**Product**
An enclosed dynamic braking resistor for 480 V motor drives. It turns the energy of a slowing or overhauled motor into heat. Panel builders and installers buy it with the drive.

**Volume and cost**
- 1,500 a year
- Factory cost aim: 350 dollars

**Electrical duty (set by the drive)**
- 70 ohm, within 10 % both cold and hot
- 1,200 W average, without time limit
- Full braking at 790 V DC in bursts of up to 2 s
- Insulation for 800 V DC; 3,000 V AC test to the earthed box
- A signal contact for the drive's enable circuit, which opens on overheating and recloses after cooling

**Size and mass**
- At most 370 x 300 x 140 mm over everything that sticks out
- At most 6 kg, so that one person can hold it in place

**Installation**
- Bolts down on a level surface that cannot burn, with four 3/8 in bolts on 267 x 191 mm
- 1/2 in conduit (22.2 mm holes), with power and control wires entering separately, from either long side; unused entries stay closed
- Power wires end in M5 ring lugs, earth in an M6 ring lug, signal wires in 6.3 x 0.8 mm receptacles
- Customers' wire is rated 90 °C

**Environment**
- Indoors, up to 40 °C, no fan
- 600 mm free above, 150 mm beside
- No opening admits a 12 mm test finger (IP20, NEMA 1)
- Survives 10 g knocks in transport

**Service**
- A burnt-out resistance element can be changed with ordinary tools while the box stays bolted down
- Some customers will ask for another terminal block or thermal contact; that must not need new tooling or a new enclosure part

## Design

## What the drive asks of the wire

At 790 V the resistor draws 790 / 70 = 11.3 A, or 8.9 kW. The 1,200 W average allows 1,200 / 8,900 = 13 % on-time. That equals √(1,200 / 70) = 4.14 A rms.

The resistance must stay within 63 to 77 ohm hot as well. Ordinary 304 wire gains about 37 % at 375 °C and would reach 96 ohm. An FeCrAl resistance alloy gains about 4 %, so 70 ohm becomes 73.

I split the load into three equal elements in series, each 23.3 ohm and 400 W. With 1.0 mm wire at 1.25 ohm mm²/m, 14.7 m gives 1.25 x 14.7 / 0.785 = 23.4 ohm. Its surface is 462 cm², so it sheds 400 / 462 = 0.87 W/cm². I want less than 2 W/cm² for open wire in still air.

- 0.7 mm wire needs only 7.2 m, with 158 cm² of surface: 2.5 W/cm², too hot.
- 1.2 mm wire needs 21.2 m. In the same coil that is about 81 loops a turn, 1.18 mm apart at the core, so the loops touch and short.

A 2 s burst puts 17.8 kJ into about 250 g of wire. At 0.46 J/gK that is a rise of about 155 K, from 375 to 530 °C; this alloy stands about 1,000 °C.

## Fitting 44 m of wire under 140 mm

| Layout | Size at the brief's limits | Result |
|---|---|---|
| Straight wire, one layer on each core | 156 turns at 2 mm pitch = 312 mm, plus 52 mm of core ends and a 48 mm wiring bay | Over 370 mm long |
| Coiled wire on one long core | 30 turns x 12.5 mm = 375 mm before terminals | Too long |
| Coiled wire, cores stacked | Coil radius 24 and terminals 44 above the axis, twice = 136 mm before sheet or air gaps | No room for insulation; the upper coil sits in hot air |
| Coiled wire, three cores side by side | 2 x 79 + 48 = 206 mm wide | Chosen |

Each wire is a 9.5 mm coil laid ten times round a 188 mm porcelain core. A helical groove of 12.5 mm pitch leaves 3 mm between neighbouring turns.

An odd number of elements puts one end of the circuit at the far end of the box, so one lead must run back past the elements. Four elements would avoid it, but at the same spacing 3 x 79 + 48 = 285 mm leaves no useful side clearance inside 300 mm.

## Holding brittle cores that get hot

An 8 mm threaded rod runs through each core. Nuts squeeze the core lengthwise, so the porcelain sees mainly compression. If rod and core both warm by 350 K, the rod grows about 188 x 6e-6 x 350 = 0.4 mm more. A stainless spring washer at each core end, 2 mm higher when free, is there to follow that. Its steel slackens above about 300 °C, so the heat at the core's ends must be measured; if it is more, the washers must be of a nickel alloy.

An element weighs about 0.6 kg. At 10 g, taken cautiously as a central load on the 253 mm span, the bending moment is 59 x 253 / 4 = 3.7 Nm. At the thread root that gives about 140 MPa, which mild steel carries by itself; the nuts' pull comes on top, so their torque has to be set to keep the sum below yield.

The terminals are stainless bands on 28 mm seats. Fired porcelain varies by 0.8 mm either way, so a plain ring would be loose on some cores. The band's legs stand in a V: drawing its ears together pulls the ring tight.

## Air through, fingers out, wiring cool

The floor is bolted to a surface, so air enters through both long sides and leaves through the cover. Slots are 61 x 6 mm. The cover has 51 of them, 187 cm² open; each side has 21, 77 cm² open. If the air warms by 150 K, 1,200 W needs 0.008 kg/s, or about 0.6 m/s through the cover.

A partition closes off a 48 mm wiring bay at one end. It carries the terminal block, earth stud, lead bushing and thermal switch, whose cap faces the elements. Extra punched holes take other blocks and switches.

## Panels without dies

Deep-drawn panels need dies that 1,500 boxes a year cannot repay within the cost aim. I use flat blanks in one gauge and one bend radius, riveted where nobody needs access and screwed where they do. Sheet of 1.6 mm would add 0.34 m² x 0.4 mm x 7.85 = 1.07 kg and bring the box to 6.4 kg, so the gauge is 1.2 mm.

| Pieces | Material | Process | What it asks of the shape |
|---|---|---|---|
| Bottom, sides, partition, cover | Galvanised DX51D, 1.2 mm | Turret punch, press brake | Notches where two bends meet, holes clear of bends |
| End plates | Same | Laser, press brake | One bend each |
| Core | Porcelain | Extruded, turned and grooved unfired, then fired | Thick walls, rounded rims, loose bore |
| Resistance coil | FeCrAl, 1.0 mm | Wire bending | Like loops, an eye at each end |
| Terminal band | Stainless 304, 0.8 mm | Stamped and formed | 1 mm bend radius, ears left 2.6 mm apart |
| Link | Stainless 304, 0.8 mm | Laser | Flat |

Bands number 9,000 a year, which justifies stamping tools. Bought parts are the rods, fasteners, ring lugs and sleeves, lead wire and its clip, bushing, hole plugs, barrier block and a 150 °C snap-disc thermostat.

## Building from the floor up

1. Clamp the bands on each core, lay in the coil, pinch its eyes, then fit the rod and nuts.
2. Fit the earth bolt, switch, block, bushing and hole plugs to the partition.
3. Rivet the sides to the bottom, lower the partition in and rivet it.
4. Slide the elements into the partition, screw on the rod end plate and tighten the rod nuts.
5. Bolt on links and leads, and clip the long lead to the back side.
6. Close with the wiring end plate and the cover.

## Against the brief

| Target | Verdict |
|---|---|
| 70 ohm within 10 % | Nominally met: 70 cold, 73 hot, against 63 to 77. The 5 % left must also cover bursts and the wire's tolerance, so limits for each coil's cold resistance have to be set |
| 1,200 W average and 2 s bursts, in 40 °C air without a fan | To be tested; wire estimated near 375 °C on average |
| 800 V DC insulation, 3,000 V AC test | To be tested. Coils stand 23 mm from the sides and 26 mm from the floor, and the long lead's bare lug about 15 mm from a side; the two poles are about 10 mm apart over their barrier |
| Overheat contact | Opens at 150 °C and resets; its response in the box is to be tested. Air warmed by 150 K reaches 190 °C and could open it at rated load; its place or setting must then change |
| 370 x 300 x 140 mm | Met: 327.5 x 265 x 127 over rods and screws |
| 6 kg | Met: 5.29 kg |
| Mounting bolts | Met: 11.1 mm holes on 267 x 191 |
| Conduit | Met: two closed 22.2 mm knockouts in each long side |
| Wire ends | Met: M5 screws, M6 stud, 6.3 x 0.8 blades |
| 90 °C at the customer's wire | To be tested |
| 12 mm finger | Met: vents are 6 mm wide, the gap under the cover's end lips 3.8 mm; bolts fill the mounting holes |
| 10 g knocks | To be tested |
| Element change in place | Met: with the cover, the outer rod nuts, the rod end plate and the links or leads off, the rod slides clear of the partition and the element lifts out |
| Other blocks and switches | Met for those that suit the spare hole patterns |
| 350 dollars | Not costed. One gauge, no panel dies and stock fasteners serve it; coil, core and panels must be priced before release |

The trade-offs:

- **Coil cost.** A coil formed to the core's curve needs no end tension, but costs far more than a straight spring stretched into the groove. It is the first place to look for savings.
- **Mounting bolts.** Seen from above, their centres clear the edges of the end plates' top flanges by only 2.5 mm. A straight socket fouls, so the installer needs a wobble extension or takes the plate off. Notches in the flanges would cure it, but aren't in the model yet.
- **The long lead.** At its lug it passes near the back side's slots. A bend alone can spring back and let an edge cut into a wire at 790 V, so a lined P-clip, bolted to the plain sheet beside the slots, grips the lead 45 mm from its lug. Its bore is 4 mm for a lead of 3.8 mm; one of 8 mm would leave 4 mm of play and let the lead slip through. The 250 mm from there to the bushing run low over the floor, below slots and coils, with nothing to hold them; the knock test must show that they stay there, or a second clip must be added.
- **Spare holes.** Customers' wire in the wiring bay is rated only 90 °C. Steel plugs therefore close the partition's two large spare holes, 25.4 and 22.2 mm, which would open 8.9 cm² to warm air; they snap out when another switch or bushing needs the place. The small screw holes stay open, 3.0 cm² in all, and still let some warm air in; if the customer's wire passes 90 °C, they must be plugged too.
- **Rod ends.** They stand 17.5 mm out of one end plate.

design.py (build123d, millimetres) builds the pieces and their assembly, and ends with product, the parts list, where each made piece names the folder of its shop programs. Its other words: joins: how the copies of a body hold; flexible: thin and springy; order: each copy with the way it comes from, and how far; set: formed after fitting; part_of: the larger machine; yearly: how many are made in a year; spec: the ratings, loads, sizes and flows of such a product; tools: tool points with their payload; harnesses: wires and cables with their ends, holds and runs, cut to length; tolerances: datums, sizes and fits that matter, by piece.

FILE: design.py
"""Enclosed dynamic braking resistor, 1200 W, 70 ohm: three coiled-wire elements in series in a galvanised box."""
from math import cos, pi, sin, sqrt

from build123d import *


# Box: one sheet thickness and one bend radius
LENGTH, WIDTH, HEIGHT = 305, 254, 127
T, BEND_R, CORNER_R = 1.2, 1.2, 2.5
KNEE = BEND_R + T
IN_X, IN_Y, IN_Z = LENGTH / 2 - T, WIDTH / 2 - T, HEIGHT - T
FLANGE, SIDE_H = 16.5, IN_Z - BEND_R / 2  # the sides end under the cover's bends
BOTTOM_RIM, BOTTOM_END_RIM, BOTTOM_X = 19, 13, 150.6
BOTTOM_NOTCH_X, BOTTOM_NOTCH_Y = 147.5, 108
MOUNT_X, MOUNT_Y, MOUNT_D = 267, 191, 11.1  # for 3/8 in bolts
SPARE_Y, SPARE_D = -82, 7
END_W, END_H, END_SHOULDER, END_FLANGE_W = 252, 112, 109, 218
END_SCREW_Y, END_SCREW_Z = 118, (17.5, 97)
COVER_PLAY = 0.2
COVER_L, COVER_W, LIP, LIP_GAP = 315, WIDTH + 2 * (COVER_PLAY + T), 17.5, 0.2
COVER_SCREW_X, COVER_SCREW_Z = 114, 116.5
COVER_HOLE_X, COVER_HOLE_Y = 264, 211
PILOT_D, CASE_HOLE, CLEAR_D, RIVET_HOLE, SWITCH_RIVET_HOLE = 3.8, 6, 5.5, 4.1, 3.3
KNOCKOUT_D = 22.2  # for 1/2 in conduit, NEMA 250
KNOCKOUT_H, KNOCKOUT_CUT, KNOCKOUT_TAB = 0.95, 0.1, 1.5  # the slug is cut through and pushed in; it twists out of two tabs
KNOCKOUT_X, RIVET_X, RIM_RIVET_Z = 124.5, 95, 9
KNOCKOUTS = [(KNOCKOUT_X, 35.5), (KNOCKOUT_X, 91.5)]
BOTTOM_RIVETS = [(-136, RIM_RIVET_Z), (RIVET_X, RIM_RIVET_Z)]
PARTITION_RIVETS = [(RIVET_X, 28), (RIVET_X, 100)]
SIDE_HOLES = {RIVET_HOLE: BOTTOM_RIVETS + PARTITION_RIVETS, PILOT_D: [(s * COVER_SCREW_X, COVER_SCREW_Z) for s in (-1, 1)]}

# Vents, centred on the elements
BANK_X, BANKS, BANK_PITCH = -22, 3, 67
SLOT_L, SLOT_W = 61, 6
COVER_SLOTS, COVER_SLOT_PITCH = 17, 13
SIDE_SLOTS, SIDE_SLOT_PITCH, SIDE_SLOT_Z = 7, 12, 68

ROD_D, ROD_L, ROD_OUT, ROD_HOLE = 8, 290, 17.5, 9
ROD_PITCH, ROD_Z = 79, 51
ROD_Y = (-ROD_PITCH, 0, ROD_PITCH)
ROD_WASHER_T, CORE_WASHER_T, LOCK_T = 2, 1.6, 2

# Partition and what it carries; places are (y, z)
PARTITION_X, PARTITION_FLANGE, PARTITION_NOTCH_Y, PARTITION_NOTCH_Z = 102, 18, 122.5, 20
PARTITION_GAP = 0.6  # to the floor and to the cover, so that the rivets alone place it
BAY_X = PARTITION_X + T
SWITCH_Y, SWITCH_Z, SWITCH_HOLE, SWITCH_CUP_D, SWITCH_PITCH, SWITCH_EAR_T = -98, 75, 25.4, 22.5, 40, 0.8
SWITCH_RIVETS = [(SWITCH_Y + s * SWITCH_PITCH / 2, SWITCH_Z) for s in (-1, 1)]
SWITCH_BODY_H, BLADE_ROOT = 12, 5
BUSH_Y, BUSH_Z, BUSH_D = 100, 24, 22.2
BLOCK_Y, BLOCK_Z, BLOCK_W, BLOCK_L, BLOCK_T = 41, 81, 34, 66, 11
BLOCK_HOLES = [(-7, 27), (7, -27)]
BLOCK_BOLTS = [(BLOCK_Y + y, BLOCK_Z + z) for y, z in BLOCK_HOLES]
POLE_PITCH, POLE_SCREWS, BRIDGE, BRIDGE_KEY = 16, 13, (23, 9, 6), (6, 11, 2)
BARRIER_T, BARRIER_H = 3, 10
BRIDGE_RISE, POLE_LOCK_T = 2, 1.2  # the bridges hold the lugs clear of the plastic
PORT_Y, PORT_Z, PORT_SCREWS = 39, 72, 34  # spare ports and holes suit other switches and blocks
ROW_Y, ROW_Z, COLUMN_Y, COLUMN_Z = (14, 63.5), 86, (-29, 48), (18, 36)
SPARE_BLOCK_Y, PIN_HOLE_Y, PIN_HOLE_Z = -36, 58, 25
EARTH_AT, EARTH_D, EARTH_HOLE, EARTH_NUT_H = (-7, 12), 6, 6.6, 6  # a through bolt: one nut clamps the sheet, the other the lug
PARTITION_HOLES = {  # by diameter
    SWITCH_HOLE: [(SWITCH_Y, SWITCH_Z), (-PORT_Y, PORT_Z), (PORT_Y, PORT_Z)],
    BUSH_D: [(-BUSH_Y, BUSH_Z), (BUSH_Y, BUSH_Z)],
    ROD_HOLE: [(y, ROD_Z) for y in ROD_Y],
    EARTH_HOLE: [EARTH_AT],
    CLEAR_D: [*BLOCK_BOLTS, *[(SPARE_BLOCK_Y + y, BLOCK_Z + z) for y, z in BLOCK_HOLES],
              *[(y, z) for y in COLUMN_Y for z in COLUMN_Z], *[(s * y, ROW_Z) for s in (-1, 1) for y in ROW_Y],
              *[(i * PORT_Y, PORT_Z + j * PORT_SCREWS / 2) for i in (-1, 1) for j in (-1, 1)]],
    SWITCH_RIVET_HOLE: [*SWITCH_RIVETS, (-PIN_HOLE_Y, PIN_HOLE_Z), (PIN_HOLE_Y, PIN_HOLE_Z)],
}
BOTTOM_HOLES = {
    MOUNT_D: [(i * MOUNT_X / 2, j * MOUNT_Y / 2) for i in (-1, 1) for j in (-1, 1)],
    SPARE_D: [(-MOUNT_X / 2, SPARE_Y)],
}
END_HOLES = {CASE_HOLE: [(s * END_SCREW_Y, z) for s in (-1, 1) for z in END_SCREW_Z]}
ROD_END_HOLES = {**END_HOLES, ROD_HOLE: PARTITION_HOLES[ROD_HOLE]}

# Element: its axis is z, its terminals stand toward +x
CORE_L, COLLAR_D, CREST_D, ROOT_D, SEAT_D, SEAT_W = 188, 38, 35, 29, 28, 14
SEAT_TOLERANCE = 0.8  # each way, as fired
CORE_BORE = 9  # passes the rod in spite of shrinkage and camber
GROOVE_R, GROOVE_PITCH, TURNS = 5.5, 12.5, 10
# The wire is the stainless resistance alloy CrAl 14 4, 1.25 ohm mm2/m: 14.7 m give 23.4 ohm cold and 24.3 at 375 C
WIRE_D, COIL_D, LOOPS, FIRST_LOOP = 1, 9.5, 55, 4  # loops a turn
COIL_BORE, BAND_BORE = ROOT_D - 0.4, SEAT_D - 0.2  # free sizes: both grip the core; hot, the coil's bore gains 0.07 on it
EYE_R, EYE_ANGLE = 3.6, 300
STRIP_W, STRIP_T, STRIP_R = 13, 0.8, 1
BAND_Z, BAND_SLOPE, LEG_SLOPE = 75, 20, 25  # the legs stand in a V, which pulls the ring tight on a seat that fires 3 % large or small
EAR_GAP = 2.6  # as formed, until the bolt draws the ears together and sets the V
EAR_ROOT, EAR_TOP, EAR_SEAM = 18, 29.5, 0.02  # the ears lie face to face, so the bolt clamps solid metal
BOLT_X, BOLT_D, BOLT_HOLE, BAND_NUT_H = 23.5, 6, 6.6, 5.2
TAB_TOP, TAB_L, TAB_HOLE_Y, TAB_WASHER_T = 33, 20, 13, 1.2
EAR_Y = EAR_SEAM / 2 + STRIP_T
LINK_L = 98
LUG_T, LUG_NECK, LUG_L, LUG_AXIS, LUG_ANGLE = STRIP_T, 8.5, 19, 2.8, 115
CRIMP_AT, CRIMP_D, CRIMP_BORE = 7.5, 4.5, 2.3  # for 1.5 to 2.5 mm2, DIN 46234
GRIP_AT, GRIP_D, GRIP_BORE = 13, 5.4, 3.8  # round the lead's insulation
SLEEVE_T, SLEEVE_L = 0.7, 15
CLIPS = [(-138.5, 50)]  # bolted to the back side, in the plain sheet beside its slots
CLIP_BORE, CLIP_D, CLIP_W, CLIP_T, CLIP_PITCH, CLIP_AXIS = 4, 8, 10, 2, 15, 4.3  # the lining closes on the lead's insulation

UP = (Align.CENTER, Align.CENTER, Align.MIN)
DOWN = (Align.CENTER, Align.CENTER, Align.MAX)


def bent(*points, t=T, r=BEND_R):
    """Section of bent sheet, from the corners of its middle line."""
    with BuildSketch() as section:
        with BuildLine():
            FilletPolyline(*points, radius=r + t / 2)
        trace(line_width=t)
    return section.sketch


def channel(width, back, tips):
    """U section: outside width, and the levels of its back and of its tips."""
    u, v = (width - T) / 2, back + (T / 2 if tips > back else -T / 2)
    return bent((-u, tips), (-u, v), (u, v), (u, tips))


def punched(holes):
    with BuildSketch() as sketch:
        for d, places in holes.items():
            with Locations(*places):
                Circle(d / 2)
    return sketch.sketch


def make_bottom():
    with BuildPart() as bottom:
        with BuildSketch(Plane.YZ):
            add(channel(2 * IN_Y, 0, BOTTOM_RIM))
        extrude(amount=BOTTOM_NOTCH_X, both=True)
        with BuildSketch(Plane.XZ):
            add(channel(2 * BOTTOM_X, 0, BOTTOM_END_RIM))
        extrude(amount=BOTTOM_NOTCH_Y, both=True)
        extrude(punched(BOTTOM_HOLES), T, mode=Mode.SUBTRACT)
        with Locations(*[Plane.XZ * Pos(x, z) for x, z in BOTTOM_RIVETS]):
            Hole(RIVET_HOLE / 2)
    return bottom.part


def make_front_side(holes=SIDE_HOLES):
    """Its outer face lies on y = 0."""
    with BuildPart() as side:
        with BuildSketch():
            add(channel(2 * IN_X, 0, FLANGE))
        extrude(amount=SIDE_H)
        fillet(side.edges().filter_by(Axis.X).group_by(Axis.Y)[-1], CORNER_R)
        with BuildSketch(Plane.XZ):
            add(punched({**holes, KNOCKOUT_D: KNOCKOUTS}))
            with Locations((BANK_X, SIDE_SLOT_Z)), GridLocations(BANK_PITCH, SIDE_SLOT_PITCH, BANKS, SIDE_SLOTS):
                Rectangle(SLOT_L, SLOT_W)
        extrude(amount=-T, mode=Mode.SUBTRACT)
        with Locations(*[Plane.XZ * Pos(x, z) for x, z in KNOCKOUTS]):
            with Locations((0, 0, -KNOCKOUT_H)):
                Cylinder(KNOCKOUT_D / 2 - KNOCKOUT_CUT, T, align=DOWN)
            with PolarLocations((KNOCKOUT_D - KNOCKOUT_CUT) / 2, 2):
                Box(T / 3, KNOCKOUT_TAB, T + KNOCKOUT_H, align=DOWN)
        with Locations(*[Plane.YZ * Pos(WIDTH / 2 - END_SCREW_Y, z) for z in END_SCREW_Z]):
            Hole(PILOT_D / 2)
    return side.part


def make_back_side():
    return make_front_side({**SIDE_HOLES, CLEAR_D: CLIPS}).mirror(Plane.XZ)


def make_partition():
    """Its face toward the elements lies on x = 0."""
    with BuildPart() as partition:
        with BuildSketch(Plane.XY.offset(PARTITION_NOTCH_Z)):
            add(channel(2 * IN_Y, -T, PARTITION_FLANGE - T), rotation=90)
        extrude(amount=IN_Z - PARTITION_GAP - PARTITION_NOTCH_Z)
        with Locations((T / 2, 0, T + PARTITION_GAP)):  # the foot reaches down between the bottom's rims
            Box(T, 2 * PARTITION_NOTCH_Y, PARTITION_NOTCH_Z, align=UP)
        with BuildSketch(Plane.YZ):
            add(punched(PARTITION_HOLES))
        extrude(amount=T, mode=Mode.SUBTRACT)
        with Locations(*[Plane.XZ * Pos(x - PARTITION_X, z) for x, z in PARTITION_RIVETS]):
            Hole(RIVET_HOLE / 2)
    return partition.part


def end_plate(holes):
    """Its outer face lies on x = 0; the top flange turns in between the sides."""
    with BuildPart() as plate:
        with Locations((T / 2, 0, 0)):
            Box(T, END_W, END_SHOULDER, align=UP)
        fillet(plate.edges().filter_by(Axis.X), CORNER_R)
        with BuildSketch(Plane.XZ):
            add(bent((T / 2, END_SHOULDER), (T / 2, END_H - T / 2), (FLANGE, END_H - T / 2)))
        extrude(amount=END_FLANGE_W / 2, both=True)
        fillet(plate.edges().filter_by(Axis.Z).group_by(Axis.X)[-1], CORNER_R)
        with BuildSketch(Plane.YZ):
            add(punched(holes))
        extrude(amount=T, mode=Mode.SUBTRACT)
    return plate.part


def make_rod_end_plate():
    return end_plate(ROD_END_HOLES)


def make_wiring_end_plate():
    return end_plate(END_HOLES)


def make_cover():
    """Its top face lies on z = 0."""
    with BuildPart() as cover:
        Box(COVER_L, COVER_W, LIP, align=DOWN)
        fillet(cover.edges().group_by(Axis.Z)[-1], KNEE)
        offset(amount=-T, openings=cover.faces().sort_by(Axis.Z)[0])
        with GridLocations(COVER_L, COVER_W, 2, 2):  # open corners and their reliefs
            Box(2 * (T + LIP_GAP), 2 * (T + LIP_GAP), 2 * LIP, mode=Mode.SUBTRACT)
            Box(2 * KNEE, 2 * KNEE, 2 * KNEE, mode=Mode.SUBTRACT)
        with BuildSketch():
            with Locations((BANK_X, 0)), GridLocations(BANK_PITCH, COVER_SLOT_PITCH, BANKS, COVER_SLOTS):
                Rectangle(SLOT_L, SLOT_W)
            with GridLocations(COVER_HOLE_X, COVER_HOLE_Y, 2, 2):
                Circle(CLEAR_D / 2)
        extrude(amount=-T, mode=Mode.SUBTRACT)
        with Locations(*[Plane.XZ * Pos(s * COVER_SCREW_X, COVER_SCREW_Z - HEIGHT) for s in (-1, 1)]):
            Hole(CASE_HOLE / 2)
    return cover.part


def make_core():
    groove_at = ROOT_D / 2 + GROOVE_R
    collar_l = CORE_L / 2 - BAND_Z - SEAT_W / 2
    with BuildPart() as turn:
        with BuildLine():
            Helix(GROOVE_PITCH, GROOVE_PITCH, groove_at)
        with BuildSketch(Plane.XZ), Locations((groove_at, 0)):
            Circle(GROOVE_R)
        sweep(is_frenet=True)
    with BuildPart() as core:
        Cylinder(CREST_D / 2, 2 * BAND_Z - SEAT_W, rotation=(0, 0, 90))
        chamfer(core.edges().filter_by(GeomType.CIRCLE), 2.5)
        for i in range(-1, TURNS + 1):  # the groove runs out into both band seats
            with Locations((0, 0, (i - TURNS / 2) * GROOVE_PITCH)):
                add(turn.part, mode=Mode.SUBTRACT)
        Cylinder(SEAT_D / 2, 2 * BAND_Z + SEAT_W)
        with Locations(*[(0, 0, s * (CORE_L - collar_l) / 2) for s in (-1, 1)]):
            Cylinder(COLLAR_D / 2, collar_l)
        rims = core.edges().filter_by(GeomType.CIRCLE).group_by(SortBy.RADIUS)[-1].sort_by(Axis.Z)
        fillet([rims[0], rims[3]], 4)
        fillet(rims[1:3], 1)
        Hole(CORE_BORE / 2)
    return core.part


def wire_tail(start, way, end):
    """From the last loop, two arcs lead in between the band's nuts; the eye runs clockwise, so the outer nut draws it shut."""
    bolt, along = Vector(BOLT_X, EAR_Y + BAND_NUT_H + WIRE_D / 2, end * BAND_Z), Vector(0, 0, end)
    eye = [bolt + Vector(end * EYE_R, 0, 0).rotate(Axis.Y, -k * EYE_ANGLE / 2) for k in range(3)]
    entry = eye[0] - along * EYE_R
    chord, both = entry - start, way + along
    arm = chord.dot(chord) / (chord.dot(both) + sqrt(chord.dot(both) ** 2 + (4 - both.dot(both)) * chord.dot(chord)))
    first = Edge.make_tangent_arc(start, way, (start + entry + (way - along) * arm) / 2)
    return [first, Edge.make_tangent_arc(first @ 1, first % 1, entry), Edge.make_line(entry, eye[0]), Edge.make_three_point_arc(*eye)]


def coil_path():
    """The wire's middle line: half loops go in turn from the outside to the groove's root and back."""
    points = []
    for i in range(2 * FIRST_LOOP, 2 * LOOPS * TURNS + 1):
        r, angle = COIL_BORE / 2 + (WIRE_D / 2 if i % 2 else COIL_D - WIRE_D / 2), pi * i / LOOPS
        points.append(Vector(r * cos(angle), r * sin(angle), GROOVE_PITCH * (i / LOOPS - TURNS) / 2))
    across = Vector(0, -2 * GROOVE_PITCH / LOOPS, (COIL_BORE + COIL_D) * sin(2 * pi / LOOPS))  # square to the groove
    way = across.normalized().rotate(Axis.Z, 360 * FIRST_LOOP / LOOPS)
    path = [edge.reversed() for edge in wire_tail(points[0], -way, -1)[::-1]]
    for point in points[1:]:
        path.append(Edge.make_tangent_arc(path[-1] @ 1, path[-1] % 1, point))
    return path + wire_tail(points[-1], path[-1] % 1, 1)


def make_resistance_coil():
    path = coil_path()
    with BuildPart() as coil:
        with BuildSketch(Plane(path[0] @ 0, x_dir=(0, 1, 0), z_dir=path[0] % 0)):
            RegularPolygon(0.54 * WIRE_D, 6)  # the round wire as a hexagon
        sweep(path=Wire(path), clean=False)
    return coil.part


def band_corners(gap=0, slope=LEG_SLOPE):
    """On the strip's middle line: the end of the ring, the foot of the leg and the root of the ear."""
    ring, root = Vector((BAND_BORE + STRIP_T) / 2, 0).rotate(Axis.Z, BAND_SLOPE), Vector(EAR_ROOT, EAR_Y - STRIP_T / 2 + gap)
    leg = Vector(1, 0).rotate(Axis.Z, -slope)
    return [ring, root - leg * ((root - ring).dot(ring) / leg.dot(ring)), root]


def terminal_band(long, short):
    """A slit ring with two ears for its bolt; the longer ear turns over as the tab."""
    ear, short_ear, tab, knee = long[-1].Y, short[-1].Y, TAB_TOP - STRIP_T / 2, STRIP_R + STRIP_T / 2
    long, short = [(p.X, p.Y) for p in long], [(p.X, -p.Y) for p in short]
    with BuildPart() as band:
        with BuildSketch():
            with BuildLine():
                FilletPolyline((EAR_TOP, -short_ear), *short[::-1], radius=knee)
                ThreePointArc(short[0], (-(BAND_BORE + STRIP_T) / 2, 0), long[0])
                FilletPolyline(*long, (tab, ear), (tab, -TAB_L), radius=knee)
            trace(line_width=STRIP_T)
        extrude(amount=STRIP_W / 2, both=True)
        with Locations(Plane.XZ * Pos(BOLT_X, 0)):
            Hole(BOLT_HOLE / 2)
        with Locations(Plane.YZ * Pos(-TAB_HOLE_Y, 0, TAB_TOP)):
            Hole(CLEAR_D / 2, STRIP_T)
    return band.part


def make_terminal_band():
    return terminal_band(band_corners(), band_corners())


def make_link():
    with BuildPart() as link:
        Box(STRIP_W, LINK_L, STRIP_T, align=UP)
        with GridLocations(0, ROD_PITCH, 1, 2):
            Hole(CLEAR_D / 2)
    return link.part


# Bought parts
def make_washer(bore, outside, t):
    with BuildPart() as washer:
        Cylinder(outside / 2, t, align=UP)
        Hole(bore / 2)
    return washer.part


def make_lock_washer(bore, outside, t):
    """Pressed flat; free, it stands twice as high."""
    with BuildPart() as washer:
        add(make_washer(bore, outside, t))
        with Locations(Location((outside / 2, 0, t / 2), (30, 0, 0))):
            Box(outside, 0.5, 4 * t, mode=Mode.SUBTRACT)
    return washer.part


def hexagon(flats, height):
    with BuildPart() as head:
        Cylinder(0.6 * flats, height, align=UP)
        chamfer(head.edges().filter_by(GeomType.CIRCLE), 0.095 * flats)
        with BuildSketch():
            RegularPolygon(flats / 2, 6, major_radius=False, rotation=30)
        extrude(amount=height, mode=Mode.INTERSECT)
    return head.part


def make_nut(d, flats, height):
    with BuildPart() as nut:
        add(hexagon(flats, height))
        Hole(d / 2)
    return nut.part


def make_keps_nut(d, flats, height):
    with BuildPart() as nut:
        Cylinder(0.65 * flats, 1, align=UP)  # the captive toothed washer
        with PolarLocations(0.65 * flats, 10):
            Box(1.6, 1.2, 2, mode=Mode.SUBTRACT)
        Hole(d / 2 + 0.15)
        with Locations((0, 0, 1)):
            add(hexagon(flats, height - 1))
        Hole(d / 2)
    return nut.part


def make_rod(d, length):
    with BuildPart() as rod:
        Cylinder(d / 2, length, align=DOWN)
        chamfer(rod.edges().sort_by(Axis.Z)[0], 0.6)
    return rod.part


def make_bolt(d, length, flats, head):
    with BuildPart() as bolt:
        add([hexagon(flats, head), make_rod(d, length)])
    return bolt.part


def make_pan_screw(length):
    with BuildPart() as screw:
        Cylinder(9.5 / 2, 3.7, align=UP)
        fillet(screw.edges().sort_by(Axis.Z)[-1], 2)
        with Locations((0, 0, 3.7)), PolarLocations(0, 2, angular_range=180):
            Box(4.8, 1, 4, mode=Mode.SUBTRACT)
        add(make_rod(5, length))
    return screw.part


def make_tapping_screw():
    with BuildPart() as screw:
        with BuildSketch(Plane.XZ):
            Polygon((0, -13), (0.5, -13), (2.4, -9), (2.4, 0), (5.5, 0), (5.5, 1), (0, 1), align=None)
        revolve()
        add(hexagon(8, 4.2))
        with Locations((0, 0, 4.2)):
            Box(10, 1.3, 3.4, mode=Mode.SUBTRACT)
    return screw.part


def make_rivet(d, grip):
    with BuildPart() as rivet:
        Cylinder(1.05 * d, 0.3 * d, align=UP)
        fillet(rivet.edges().sort_by(Axis.Z)[-1], 0.2 * d)
        Cylinder(d / 2, grip, align=DOWN)
        with Locations((0, 0, -grip)):  # the blind end, as set
            Cylinder(0.7 * d, 1.3 * d, align=DOWN)
        fillet(rivet.edges().sort_by(Axis.Z)[0], 0.4 * d)
        Hole(0.3 * d, grip)
        with Locations((0, 0, -grip - 1.3 * d)):  # the mandrel's head lies sunk in it
            Cylinder(0.25 * d, 0.2 * d, align=UP, mode=Mode.SUBTRACT)
    return rivet.part


def make_ring_lug():
    with BuildPart() as lug:
        Cylinder(9.5 / 2, LUG_T, align=UP)
        Box(LUG_NECK, 4, LUG_T, align=(Align.MIN, Align.CENTER, Align.MIN))
        Hole(5.3 / 2)
        for start, end, d, bore in ((CRIMP_AT, GRIP_AT, CRIMP_D, CRIMP_BORE), (GRIP_AT, LUG_L, GRIP_D, GRIP_BORE)):
            with Locations(Plane.YZ * Pos(0, LUG_AXIS, start)):
                Cylinder(d / 2, end - start, align=UP)
                Cylinder(bore / 2, end - start, align=UP, mode=Mode.SUBTRACT)
    return lug.part


def make_lug_sleeve():
    """Stretched over the barrel, which stands out beyond the block's barriers."""
    with BuildPart() as sleeve:
        with Locations(Plane.YZ * Pos(0, LUG_AXIS, LUG_NECK)):
            add(make_washer(GRIP_D, GRIP_D + 2 * SLEEVE_T, SLEEVE_L))
    return sleeve.part


def make_bushing():
    r = BUSH_D / 2 - 0.05
    with BuildPart() as bushing:
        Cylinder(r, 11, align=DOWN)
        fillet(bushing.edges().sort_by(Axis.Z)[0], 1)
        Cylinder(12.5, 1.6, align=UP)
        for angle in (-20, 160):  # two barbs catch behind the partition
            with BuildSketch(Plane.XZ.rotated((0, 0, angle))):
                Polygon((r - 1, -6), (r - 0.1, -6), (r + 0.6, -T), (r - 1, -T), align=None)
            revolve(revolution_arc=40)
        Hole(17.5 / 2)
    return bushing.part


def make_hole_plug(d):
    """A disc with four sprung prongs, which catch behind the partition."""
    r = d / 2 - 0.05
    with BuildPart() as plug:
        Cylinder(r + 1.5, 0.8, align=UP)
        for angle in (0, 90, 180, 270):
            with BuildSketch(Plane.XZ.rotated((0, 0, angle))):
                Polygon((r - 0.8, -6), (r - 0.1, -6), (r + 0.6, -T), (r, -T), (r, 0), (r - 0.8, 0), align=None)
            revolve(revolution_arc=40)
    return plug.part


def make_lead_clip():
    """Its tab lies on z = 0 with the bolt at the origin; the lead runs along x through the lined loop."""
    with BuildPart() as clip:
        with Locations((0, CLIP_W / 2)):
            Box(CLIP_W, CLIP_W / 2 + CLIP_PITCH - 1, CLIP_T, align=(Align.CENTER, Align.MAX, Align.MIN))
        with Locations(Plane.YZ * Pos(-CLIP_PITCH, CLIP_AXIS)):
            Cylinder(CLIP_D / 2, CLIP_W)
            Cylinder(CLIP_BORE / 2, CLIP_W, mode=Mode.SUBTRACT)
        Hole(CLEAR_D / 2)
    return clip.part


def make_terminal_block():
    bridge = make_block_bridge()
    with BuildPart() as block:
        Box(BLOCK_W, BLOCK_L, BLOCK_T, align=UP)
        fillet(block.edges().filter_by(Axis.Z), 2)
        with Locations(*BLOCK_HOLES):
            Hole(CLEAR_D / 2)
        with Locations((0, 0, BLOCK_T)):  # barriers, and seats for the bridges
            with GridLocations(0, POLE_PITCH, 1, 3):
                Box(BLOCK_W, BARRIER_T, BARRIER_H, align=UP)
            with GridLocations(0, POLE_PITCH, 1, 2):
                with GridLocations(POLE_SCREWS, 0, 2, 1):
                    Hole(CLEAR_D / 2, 7)
                with Locations((0, 0, BRIDGE_RISE)):
                    add(bridge, mode=Mode.SUBTRACT)
    return block.part


def make_block_bridge():
    with BuildPart() as bridge:
        Box(*BRIDGE, align=DOWN)
        with Locations((0, 0, -BRIDGE[2])):  # the block is moulded round this key
            Box(*BRIDGE_KEY, align=UP)
        with GridLocations(POLE_SCREWS, 0, 2, 1):  # M5, for the lead's lug and the installer's
            Hole(5 / 2)
    return bridge.part


def make_switch_cup():
    with BuildPart() as cup:
        with BuildSketch():
            Circle(15)
            SlotCenterToCenter(SWITCH_PITCH, 8)
            with GridLocations(SWITCH_PITCH, 0, 2, 1):
                Circle(SWITCH_RIVET_HOLE / 2, mode=Mode.SUBTRACT)
        extrude(amount=SWITCH_EAR_T)
        for d, depth in ((SWITCH_CUP_D, 7), (20, 9), (17, 11)):
            Cylinder(d / 2, depth, align=DOWN)
            fillet(cup.edges().sort_by(Axis.Z)[0], 0.8)
        with Locations((0, 0, -3.5)), PolarLocations(SWITCH_CUP_D / 2 + 0.6, 8, 22.5):  # staking dents
            Sphere(1.1, mode=Mode.SUBTRACT)
    return cup.part


def make_switch_body():
    with BuildPart() as body:
        with Locations((0, 0, SWITCH_EAR_T)):
            Cylinder(11, SWITCH_BODY_H - SWITCH_EAR_T, align=UP)
        fillet(body.edges().sort_by(Axis.Z)[-1], 1)
    return body.part


def make_switch_blade():
    with BuildPart() as blade:  # 6.3 x 0.8 quick-connect tab, IEC 61210
        Box(6.3, 23, 0.8, align=(Align.CENTER, Align.MIN, Align.MIN))
        chamfer(blade.edges().filter_by(Axis.Z).group_by(Axis.Y)[-1], 1)
        with Locations((0, 19)):
            Hole(0.9)
    return blade.part


def facing(x, y, z, way):
    return Plane((x, y, z), x_dir=(0, 0, 1), z_dir=way).location


def copies(name, *numbers):
    return [f"{name}-{n}" for n in numbers]


def put(names, way, travel=30):
    return {"put": names, "from": way, "travel": travel}


# Places
LEFT, RIGHT, FRONT, BACK, ABOVE = (-1, 0, 0), (1, 0, 0), (0, -1, 0), (0, 1, 0), (0, 0, 1)
BAY = Plane.YZ.offset(BAY_X).location
BLOCK, SWITCH = BAY * Pos(BLOCK_Y, BLOCK_Z), BAY * Pos(SWITCH_Y, SWITCH_Z)
POLES = [BLOCK * Pos(0, s * POLE_PITCH / 2, BLOCK_T + BRIDGE_RISE) for s in (-1, 1)]
POLE_SEATS = [pole * Pos(s * POLE_SCREWS / 2, 0, z) for s, z in ((1, LUG_T), (-1, 0)) for pole in POLES]
ELEMENTS = [facing(BANK_X, y, ROD_Z, RIGHT) for y in ROD_Y]
BANDS = [element * Pos(0, 0, s * BAND_Z) for element in ELEMENTS for s in (-1, 1)]
EARS = [facing(BANK_X + s * BAND_Z, y - EAR_Y, ROD_Z + BOLT_X, FRONT) for y in ROD_Y for s in (-1, 1)]
TABS = [Pos(BANK_X + s * BAND_Z, y + TAB_HOLE_Y, ROD_Z + TAB_TOP) for y in ROD_Y for s in (-1, 1)]
# Stainless lock washers keep their spring at the core's ends and follow the rod, which grows 0.4 more than the porcelain when hot
CORE_ENDS = [facing(BANK_X + s * CORE_L / 2, y, ROD_Z, (s, 0, 0)) for y in ROD_Y for s in (-1, 1)]
INSIDE = [facing(x, y, ROD_Z, way) for y in ROD_Y for x, way in ((-IN_X, RIGHT), (PARTITION_X, LEFT))]
OUTSIDE = [facing(x, y, ROD_Z, way) for y in ROD_Y for x, way in ((-LENGTH / 2, LEFT), (BAY_X, RIGHT))]  # those in the bay
LUGS = [TABS[1], TABS[4] * Rot(Z=LUG_ANGLE), *[pole * Pos(POLE_SCREWS / 2, 0) for pole in POLES]]


def element_steps(n):
    a, b = 2 * n - 1, 2 * n  # its ends toward the rod end plate and toward the partition
    return {"group": f"element {n}", "steps": [
        {"put": [f"Core-{n}"]},
        {"put": copies("Terminal band", a, b), "in_place": "opened"},
        put(copies("Band bolt", a, b), BACK),
        put(copies("Band nut", a, b), FRONT),
        {"put": [f"Resistance coil-{n}"], "in_place": "wound"},
        put(copies("Band nut", a + 6, b + 6), FRONT),
        put([f"Rod-{n}"], LEFT, ROD_L),
        *[put([name], way, 70) for k, way in ((a, LEFT), (b, RIGHT))
          for name in (f"Core washer-{k}", f"Core lock washer-{k}", f"Rod nut-{k}", f"Rod nut-{k + 6}", f"Rod washer-{k}")],
    ]}


def tab_steps(piece, *tabs):
    """A link or lug is laid on; each bolt is held up through its tab until its nut is on."""
    return [put([piece], ABOVE, 50), *[step for k in tabs for step in (
        {"put": [f"Tab bolt-{k}"], "path": [[0, 0, -12.5], [0, 16, 0], [-18 if k % 2 else 18, 0, 0], [0, 0, 70]]},
        put([f"Tab washer-{k}"], ABOVE, 50), put([f"Tab nut-{k}"], ABOVE, 50))]]


def lead(n, band, length, *through, dressed=False):
    """Lead n runs from a band's tab, low and clear of the coils, through the bushing to pole n."""
    def end(on, lug):
        mouth = Plane(LUGS[lug - 1] * Pos(LUG_L, 0, LUG_AXIS))
        return {"on": on, "drawn": f"Ring lug-{lug}", "by": "ring M5", "at": mouth.origin, "out": mouth.x_dir}
    return {"name": f"Lead {n}", "after": f"@lug {n}",
            "ends": {"element": end(f"Terminal band-{band}", n), "block": end(f"Block bridge-{n}", n + 2)},
            "runs": [{"via": ["element", length, *through, "block"], "dressed": dressed}],
            "wires": [[f"R{n}", "element.1", "block.1", "AWG14 black silicone 1000 V", AMPS]]}


def thread(male, d, pitch, z0, z1, x=0):
    return {"male": male, "d": d, "pitch": pitch, "from": [x, 0, z0], "to": [x, 0, z1]}


if __name__ == "__main__":
    core, coil, band, link = make_core(), make_resistance_coil(), make_terminal_band(), make_link()
    rod, rod_nut, lock_washer = make_rod(ROD_D, ROD_L), make_nut(ROD_D, 13, 6.8), make_lock_washer(8.1, 14.8, LOCK_T)
    rod_washer, core_washer = make_washer(9.5, 22.2, ROD_WASHER_T), make_washer(8.4, 16, CORE_WASHER_T)
    band_bolt, band_nut = make_bolt(BOLT_D, 20, 10, 4), make_nut(BOLT_D, 10, BAND_NUT_H)
    tab_bolt, tab_washer, keps_nut = make_bolt(5, 12, 8, 3.5), make_washer(5.6, 12.7, TAB_WASHER_T), make_keps_nut(5, 8, 5)
    tapping_screw, rivet, switch_rivet = make_tapping_screw(), make_rivet(4, 2 * T), make_rivet(3.2, T + SWITCH_EAR_T)
    block_screw, pole_screw, bridge = make_pan_screw(20), make_pan_screw(8), make_block_bridge()
    pole_washer = make_lock_washer(5.1, 9.2, POLE_LOCK_T)
    lug, sleeve = make_ring_lug(), make_lug_sleeve()
    blade, earth_nut = make_switch_blade(), make_keps_nut(EARTH_D, 10, EARTH_NUT_H)
    assembly = Compound(children=[
        Location() * make_bottom(),  # Bottom-1
        Location((0, -WIDTH / 2, 0)) * make_front_side(),  # Front side-1
        Location((0, WIDTH / 2, 0)) * make_back_side(),  # Back side-1
        Location((PARTITION_X, 0, 0)) * make_partition(),  # Partition-1
        Location((-LENGTH / 2, 0, 0)) * make_rod_end_plate(),  # Rod end plate-1
        Location((LENGTH / 2, 0, 0), (0, 0, 180)) * make_wiring_end_plate(),  # Wiring end plate-1
        Location((0, 0, HEIGHT)) * make_cover(),  # Cover-1
        *[facing(x, s * WIDTH / 2, z, (0, s, 0)) * rivet for s in (-1, 1) for x, z in BOTTOM_RIVETS + PARTITION_RIVETS],  # Rivet
        *[facing(s * LENGTH / 2, y, z, (s, 0, 0)) * tapping_screw for s in (-1, 1) for y, z in END_HOLES[CASE_HOLE]],  # Case screw
        *[facing(i * COVER_SCREW_X, s * COVER_W / 2, COVER_SCREW_Z, (0, s, 0)) * tapping_screw for s in (-1, 1) for i in (-1, 1)],  # Case screw
        *[place * core for place in ELEMENTS],  # Core
        *[place * coil for place in ELEMENTS],  # Resistance coil
        *[place * band for place in BANDS],  # Terminal band
        *[place * Pos(Z=-2 * EAR_Y) * Rot(X=180) * band_bolt for place in EARS],  # Band bolt
        *[place * Pos(Z=z) * band_nut for z in (0, BAND_NUT_H + WIRE_D) for place in EARS],  # Band nut
        *[facing(ROD_L - ROD_OUT - LENGTH / 2, y, ROD_Z, RIGHT) * rod for y in ROD_Y],  # Rod
        *[place * core_washer for place in CORE_ENDS],  # Core washer
        *[place * rod_washer for place in INSIDE + OUTSIDE],  # Rod washer
        *[place * Pos(Z=ROD_WASHER_T) * lock_washer for place in OUTSIDE],  # Lock washer
        *[place * Pos(Z=CORE_WASHER_T) * lock_washer for place in CORE_ENDS],  # Core lock washer
        *[place * Pos(Z=CORE_WASHER_T + LOCK_T) * rod_nut for place in CORE_ENDS],  # Rod nut
        *[place * Pos(Z=ROD_WASHER_T) * rod_nut for place in INSIDE],  # Rod nut
        *[place * Pos(Z=ROD_WASHER_T + LOCK_T) * rod_nut for place in OUTSIDE],  # Rod nut
        *[place * Pos(Y=ROD_PITCH / 2) * link for place in (TABS[0], TABS[3])],  # Link
        *[place * lug for place in LUGS],  # Ring lug
        *[place * sleeve for place in LUGS[2:]],  # Lug sleeve
        *[place * Pos(Z=-STRIP_T) * Rot(X=180) * tab_bolt for place in TABS],  # Tab bolt
        *[place * Pos(Z=STRIP_T) * tab_washer for place in TABS],  # Tab washer
        *[place * Pos(Z=STRIP_T + TAB_WASHER_T) * keps_nut for place in TABS],  # Tab nut
        BLOCK * make_terminal_block(),  # Terminal block-1
        *[place * bridge for place in POLES],  # Block bridge
        *[place * pole_washer for place in POLE_SEATS],  # Pole lock washer
        *[place * Pos(Z=POLE_LOCK_T) * pole_screw for place in POLE_SEATS],  # Pole screw
        *[BAY * Pos(y, z, BLOCK_T) * block_screw for y, z in BLOCK_BOLTS],  # Block screw
        *[facing(PARTITION_X, y, z, LEFT) * tab_washer for y, z in BLOCK_BOLTS],  # Tab washer
        *[facing(PARTITION_X - TAB_WASHER_T, y, z, LEFT) * keps_nut for y, z in BLOCK_BOLTS],  # Tab nut
        SWITCH * make_switch_cup(),  # Thermal switch cup-1
        SWITCH * make_switch_body(),  # Thermal switch body-1
        *[SWITCH * Rot(Z=angle) * Pos(0, BLADE_ROOT, SWITCH_BODY_H) * blade for angle in (0, 180)],  # Thermal switch tab
        *[BAY * Pos(y, z, SWITCH_EAR_T) * switch_rivet for y, z in SWITCH_RIVETS],  # Switch rivet
        BAY * Pos(BUSH_Y, BUSH_Z) * make_bushing(),  # Bushing-1
        BAY * Pos(-PORT_Y, PORT_Z) * make_hole_plug(SWITCH_HOLE),  # Large hole plug-1
        BAY * Pos(-BUSH_Y, BUSH_Z) * make_hole_plug(BUSH_D),  # Small hole plug-1
        *[facing(x, IN_Y, z, FRONT) * make_lead_clip() for x, z in CLIPS],  # Lead clip
        *[facing(x, WIDTH / 2, z, BACK) * tab_bolt for x, z in CLIPS],  # Tab bolt
        *[facing(x, IN_Y - CLIP_T, z, FRONT) * keps_nut for x, z in CLIPS],  # Tab nut
        facing(PARTITION_X, *EARTH_AT, LEFT) * make_bolt(EARTH_D, 20, 10, 4),  # Earth stud-1
        *[BAY * Pos(*EARTH_AT, k * EARTH_NUT_H) * earth_nut for k in (0, 1)],  # Earth nut
    ])

AMPS = 4.14
GALVANISED = {"material": "galvanised steel DX51D", "finish": "zinc steel"}
STAINLESS = {"material": "stainless steel 304", "finish": "stainless steel"}
RESISTANCE_WIRE = {"material": "kanthal FeCrAl", "finish": "stainless steel"}
PLATED = {"material": "mild steel", "finish": "zinc steel"}
SPRUNG = {"material": "spring steel", "finish": "zinc steel"}
BLOCK_UNIT = "barrier terminal block, 2 poles, M5 screws, 1000 V, 30 A"
SWITCH_UNIT = "bimetal disc thermostat 3/4 in, 150 C, opens when hot, 250 V 10 A"  # the installer wires it to the drive's enable
SIX = range(1, 7)

product = {
    "name": "Enclosed dynamic braking resistor, 1200 W, 70 ohm",
    "yearly": 1500,
    "part_of": "motor drive",
    "pieces": {
        "Bottom": {"folder": "bottom", **GALVANISED},
        "Front side": {"folder": "front_side", **GALVANISED},
        "Back side": {"folder": "back_side", **GALVANISED},
        "Partition": {"folder": "partition", **GALVANISED},
        "Rod end plate": {"folder": "rod_end_plate", **GALVANISED},
        "Wiring end plate": {"folder": "wiring_end_plate", **GALVANISED},
        "Cover": {"folder": "cover", **GALVANISED},
        "Core": {"folder": "core", "material": "porcelain", "finish": "#e3cf98 ceramic"},
        "Resistance coil": {"folder": "coil", **RESISTANCE_WIRE, "flexible": True},
        "Terminal band": {"folder": "terminal_band", **STAINLESS, "flexible": True, "set": True},  # bent open over its seat once and drawn shut by its bolt
        "Link": {"folder": "link", **STAINLESS},
        "Rivet": {"bought": "steel blind rivet 4 x 6, dome, zinc steel, grip 1 to 2.5", **PLATED, "set": True},
        "Switch rivet": {"bought": "steel blind rivet 3.2 x 6, dome, zinc steel, grip 0.5 to 3", **PLATED, "set": True},
        "Case screw": {"bought": "slotted hex washer-head tapping screw 4.8 x 13", **PLATED, "threads": [thread(True, 4.8, -1.6, 0, -13)]},
        "Rod": {"bought": f"ROD M8x{ROD_L}", "finish": "zinc steel"},
        "Rod nut": {"bought": "ISO4032 M8", "finish": "zinc steel"},
        "Rod washer": {"bought": "flat washer 5/16 in USS, 9.5 x 22.2 x 2", **PLATED},
        "Core washer": {"bought": "ISO7089 M8", "finish": "zinc steel"},
        "Lock washer": {"bought": "spring lock washer M8, DIN 127 B, 8.1 x 14.8 x 2", **SPRUNG},
        "Core lock washer": {"bought": "spring lock washer M8, DIN 127 B, 8.1 x 14.8 x 2, stainless 1.4310",
                             "material": "stainless spring steel 301", "finish": "stainless steel"},
        "Band bolt": {"bought": "ISO4017 M6x20", **STAINLESS},
        "Band nut": {"bought": "ISO4032 M6", **STAINLESS},
        "Tab bolt": {"bought": "ISO4017 M5x12", "finish": "zinc steel"},
        "Tab washer": {"bought": "flat washer No. 10 SAE, 5.6 x 12.7 x 1.2", **PLATED},
        "Tab nut": {"bought": "keps nut M5", **PLATED, "threads": [thread(False, 5, 0.8, 1, 5)]},
        "Ring lug": {"bought": "bare crimp ring terminal 2.5 mm2, M5, with insulation grip", "material": "copper, tinned", "finish": "tin"},
        "Lug sleeve": {"bought": "silicone insulating sleeve, bore 4 x 15 long, 4 kV, 180 C", "material": "silicone", "finish": "black rubber"},
        "Terminal block": {"bought": BLOCK_UNIT, "material": "bakelite", "finish": "black plastic"},
        "Block bridge": {"bought": BLOCK_UNIT, "material": "brass", "finish": "nickel",
                         "threads": [thread(False, 5, 0.8, 0, -BRIDGE[2], s * POLE_SCREWS / 2) for s in (-1, 1)]},
        "Pole screw": {"bought": "ISO7045 M5x8", "material": "brass", "finish": "nickel"},
        "Pole lock washer": {"bought": "spring lock washer M5, DIN 127 B, 5.1 x 9.2 x 1.2", **SPRUNG},
        "Block screw": {"bought": "ISO7045 M5x20", "finish": "zinc steel"},
        "Thermal switch cup": {"bought": SWITCH_UNIT, **STAINLESS, "grams": 9},
        "Thermal switch body": {"bought": SWITCH_UNIT, "material": "bakelite", "finish": "black plastic"},
        "Thermal switch tab": {"bought": SWITCH_UNIT, "material": "brass", "finish": "nickel"},
        "Bushing": {"bought": "snap bushing for a 22.2 mm hole, bore 17.5", "material": "pa66", "finish": "black plastic"},
        "Large hole plug": {"bought": "steel snap-in plug for a 25.4 mm hole", **SPRUNG},
        "Small hole plug": {"bought": "steel snap-in plug for a 22.2 mm hole", **SPRUNG},
        "Lead clip": {"bought": "steel P-clip lined with silicone, bore 4, for an M5 bolt", **PLATED, "grams": 5},
        "Earth stud": {"bought": "ISO4017 M6x20", "finish": "zinc steel"},
        "Earth nut": {"bought": "keps nut M6", **PLATED, "threads": [thread(False, EARTH_D, 1, 1, EARTH_NUT_H)]},
    },
    "joins": [
        ["Bushing-1", "Partition-1", "snap"],
        ["Large hole plug-1", "Partition-1", "snap"],
        ["Small hole plug-1", "Partition-1", "snap"],
        *[[f"Lug sleeve-{n}", f"Ring lug-{n + 2}", "press"] for n in (1, 2)],
        *[[f"Terminal band-{k}", f"Core-{(k + 1) // 2}", "clamp"] for k in SIX],
        *[[f"Resistance coil-{n}", f"Core-{n}", "tie"] for n in (1, 2, 3)],
    ],
    "order": [
        {"put": ["Bottom-1"]},
        {"group": "partition", "steps": [
            {"put": ["Partition-1"]},
            put(["Earth stud-1"], LEFT),
            put(["Earth nut-1"], RIGHT),
            put(["Earth nut-2"], RIGHT),
            put(["Thermal switch cup-1", "Thermal switch body-1", *copies("Thermal switch tab", 1, 2)], RIGHT),
            put(copies("Switch rivet", 1, 2), RIGHT),
            put(["Terminal block-1", *copies("Block bridge", 1, 2)], RIGHT),
            put(copies("Pole lock washer", 3, 4), RIGHT),
            put(copies("Block screw", 1, 2) + copies("Pole screw", 3, 4), RIGHT),
            put(copies("Tab washer", 7, 8), LEFT),
            put(copies("Tab nut", 7, 8), LEFT),
            put(["Bushing-1"], RIGHT),
            put(["Large hole plug-1"], RIGHT),
            put(["Small hole plug-1"], RIGHT),
        ]},
        put(["Front side-1"], FRONT),
        put(copies("Rivet", 1, 2), FRONT),
        put(["Back side-1"], BACK),
        put(copies("Rivet", 5, 6), BACK),
        put(["@partition"], ABOVE, HEIGHT),
        put(copies("Rivet", 3, 4), FRONT),
        put(copies("Rivet", 7, 8), BACK),
        *[step for n in (1, 2, 3) for step in (element_steps(n), put([f"@element {n}"], LEFT, LENGTH))],
        put(["Rod end plate-1"], LEFT, 40),
        put(copies("Case screw", 1, 2, 3, 4), LEFT),
        *[put(copies(name, first + k, first + k + 2, first + k + 4), way, 60) for k, way in ((0, LEFT), (1, RIGHT))
          for name, first in (("Rod washer", 7), ("Lock washer", 1), ("Rod nut", 13))],
        *tab_steps("Link-1", 1, 3),
        *tab_steps("Link-2", 4, 6),
        # Lugs and sleeves are put on the leads on the bench, and go through the bushing with them
        *tab_steps("Ring lug-1", 2),
        *tab_steps("Ring lug-2", 5),
        put(["Tab bolt-7"], BACK),
        # The clip is opened over the long lead, and its nut draws it shut; both come in past the end plate's flange and screw
        {"put": ["Lead clip-1"], "path": [[0, -12, 0], [0, 0, 12], [6, 0, 0], [0, 10, 0], [0, 0, 80]]},
        {"put": ["Tab nut-9"], "path": [[0, -12, 0], [0, 0, 20], [10, 0, 0], [0, 0, 70]]},
        *[{"group": f"lug {n}", "steps": [{"put": [f"Ring lug-{n + 2}"]}, put([f"Lug sleeve-{n}"], BACK)]} for n in (1, 2)],
        put(["@lug 1"], RIGHT, 50),
        put(["@lug 2"], RIGHT, 50),
        put(copies("Pole lock washer", 1, 2), RIGHT, 50),
        put(copies("Pole screw", 1, 2), RIGHT, 50),
        put(["Wiring end plate-1"], RIGHT),
        put(copies("Case screw", 5, 6, 7, 8), RIGHT),
        put(["Cover-1"], ABOVE),
        put(copies("Case screw", 9, 10), FRONT),
        put(copies("Case screw", 11, 12), BACK),
    ],
    "tolerances": {"Core": {"features": [{"at": [SEAT_D / 2, 0, s * BAND_Z], "size": [-SEAT_TOLERANCE, SEAT_TOLERANCE]} for s in (-1, 1)]}},
    "harnesses": [
        lead(1, 2, 314, [84, -62, 80], [86, -42, 50], [86, -10, 14], [82, 50, 8], [78, 82, 16], [90, 97, 24], [106, 97, 24], [116, 95, 38], [118, 86, 66]),
        lead(2, 5, 390, [-114, 119, 75], [-121, 120, 67], [-123.5, 121.5, 60], [-123.5, 121.5, 54], [-123.5, 121.5, 46], [-123.5, 121.5, 40],
             [-122, 119.5, 27], [-106, 116, 15], [-72, 114, 11],
             [20, 108, 10], [70, 104, 16], [104, 103, 24], [114, 103, 42], [117, 94, 78],
             dressed=True),  # bent down at its lug and held by its clip, clear of the slots' edges
    ],
    "spec": {
        "size": [ROD_OUT + (LENGTH + COVER_L) / 2, 265, HEIGHT], "grams": 5290,
        # 70 ohm cold, 73 hot. The drive's chopper gives pulses of 11.3 A at 790 V DC, 4.14 A rms
        "volts": 790, "amps": AMPS, "hz": 0, "ka": 5, "ohms": 70, "watts": 1200, "watts_lost": 1200, "cooling": "AN", "ip": 20,
        "hot": {f"Resistance coil-{n}": 375 for n in (1, 2, 3)},
        "mates": [["Bottom-1", f"holes {MOUNT_X}"], ["Bottom-1", f"holes {MOUNT_Y}"], ["Earth stud-1", "stud M6"],
                  *[[side, "1/2 in conduit knockout"] for side in ("Front side-1", "Back side-1")],
                  *[[bridge, "M5"] for bridge in copies("Block bridge", 1, 2)]],
        "swap": {"pull": ABOVE, "grip": "Cover-1", "release": "screws", "live": False, "tools": True},
    },
}
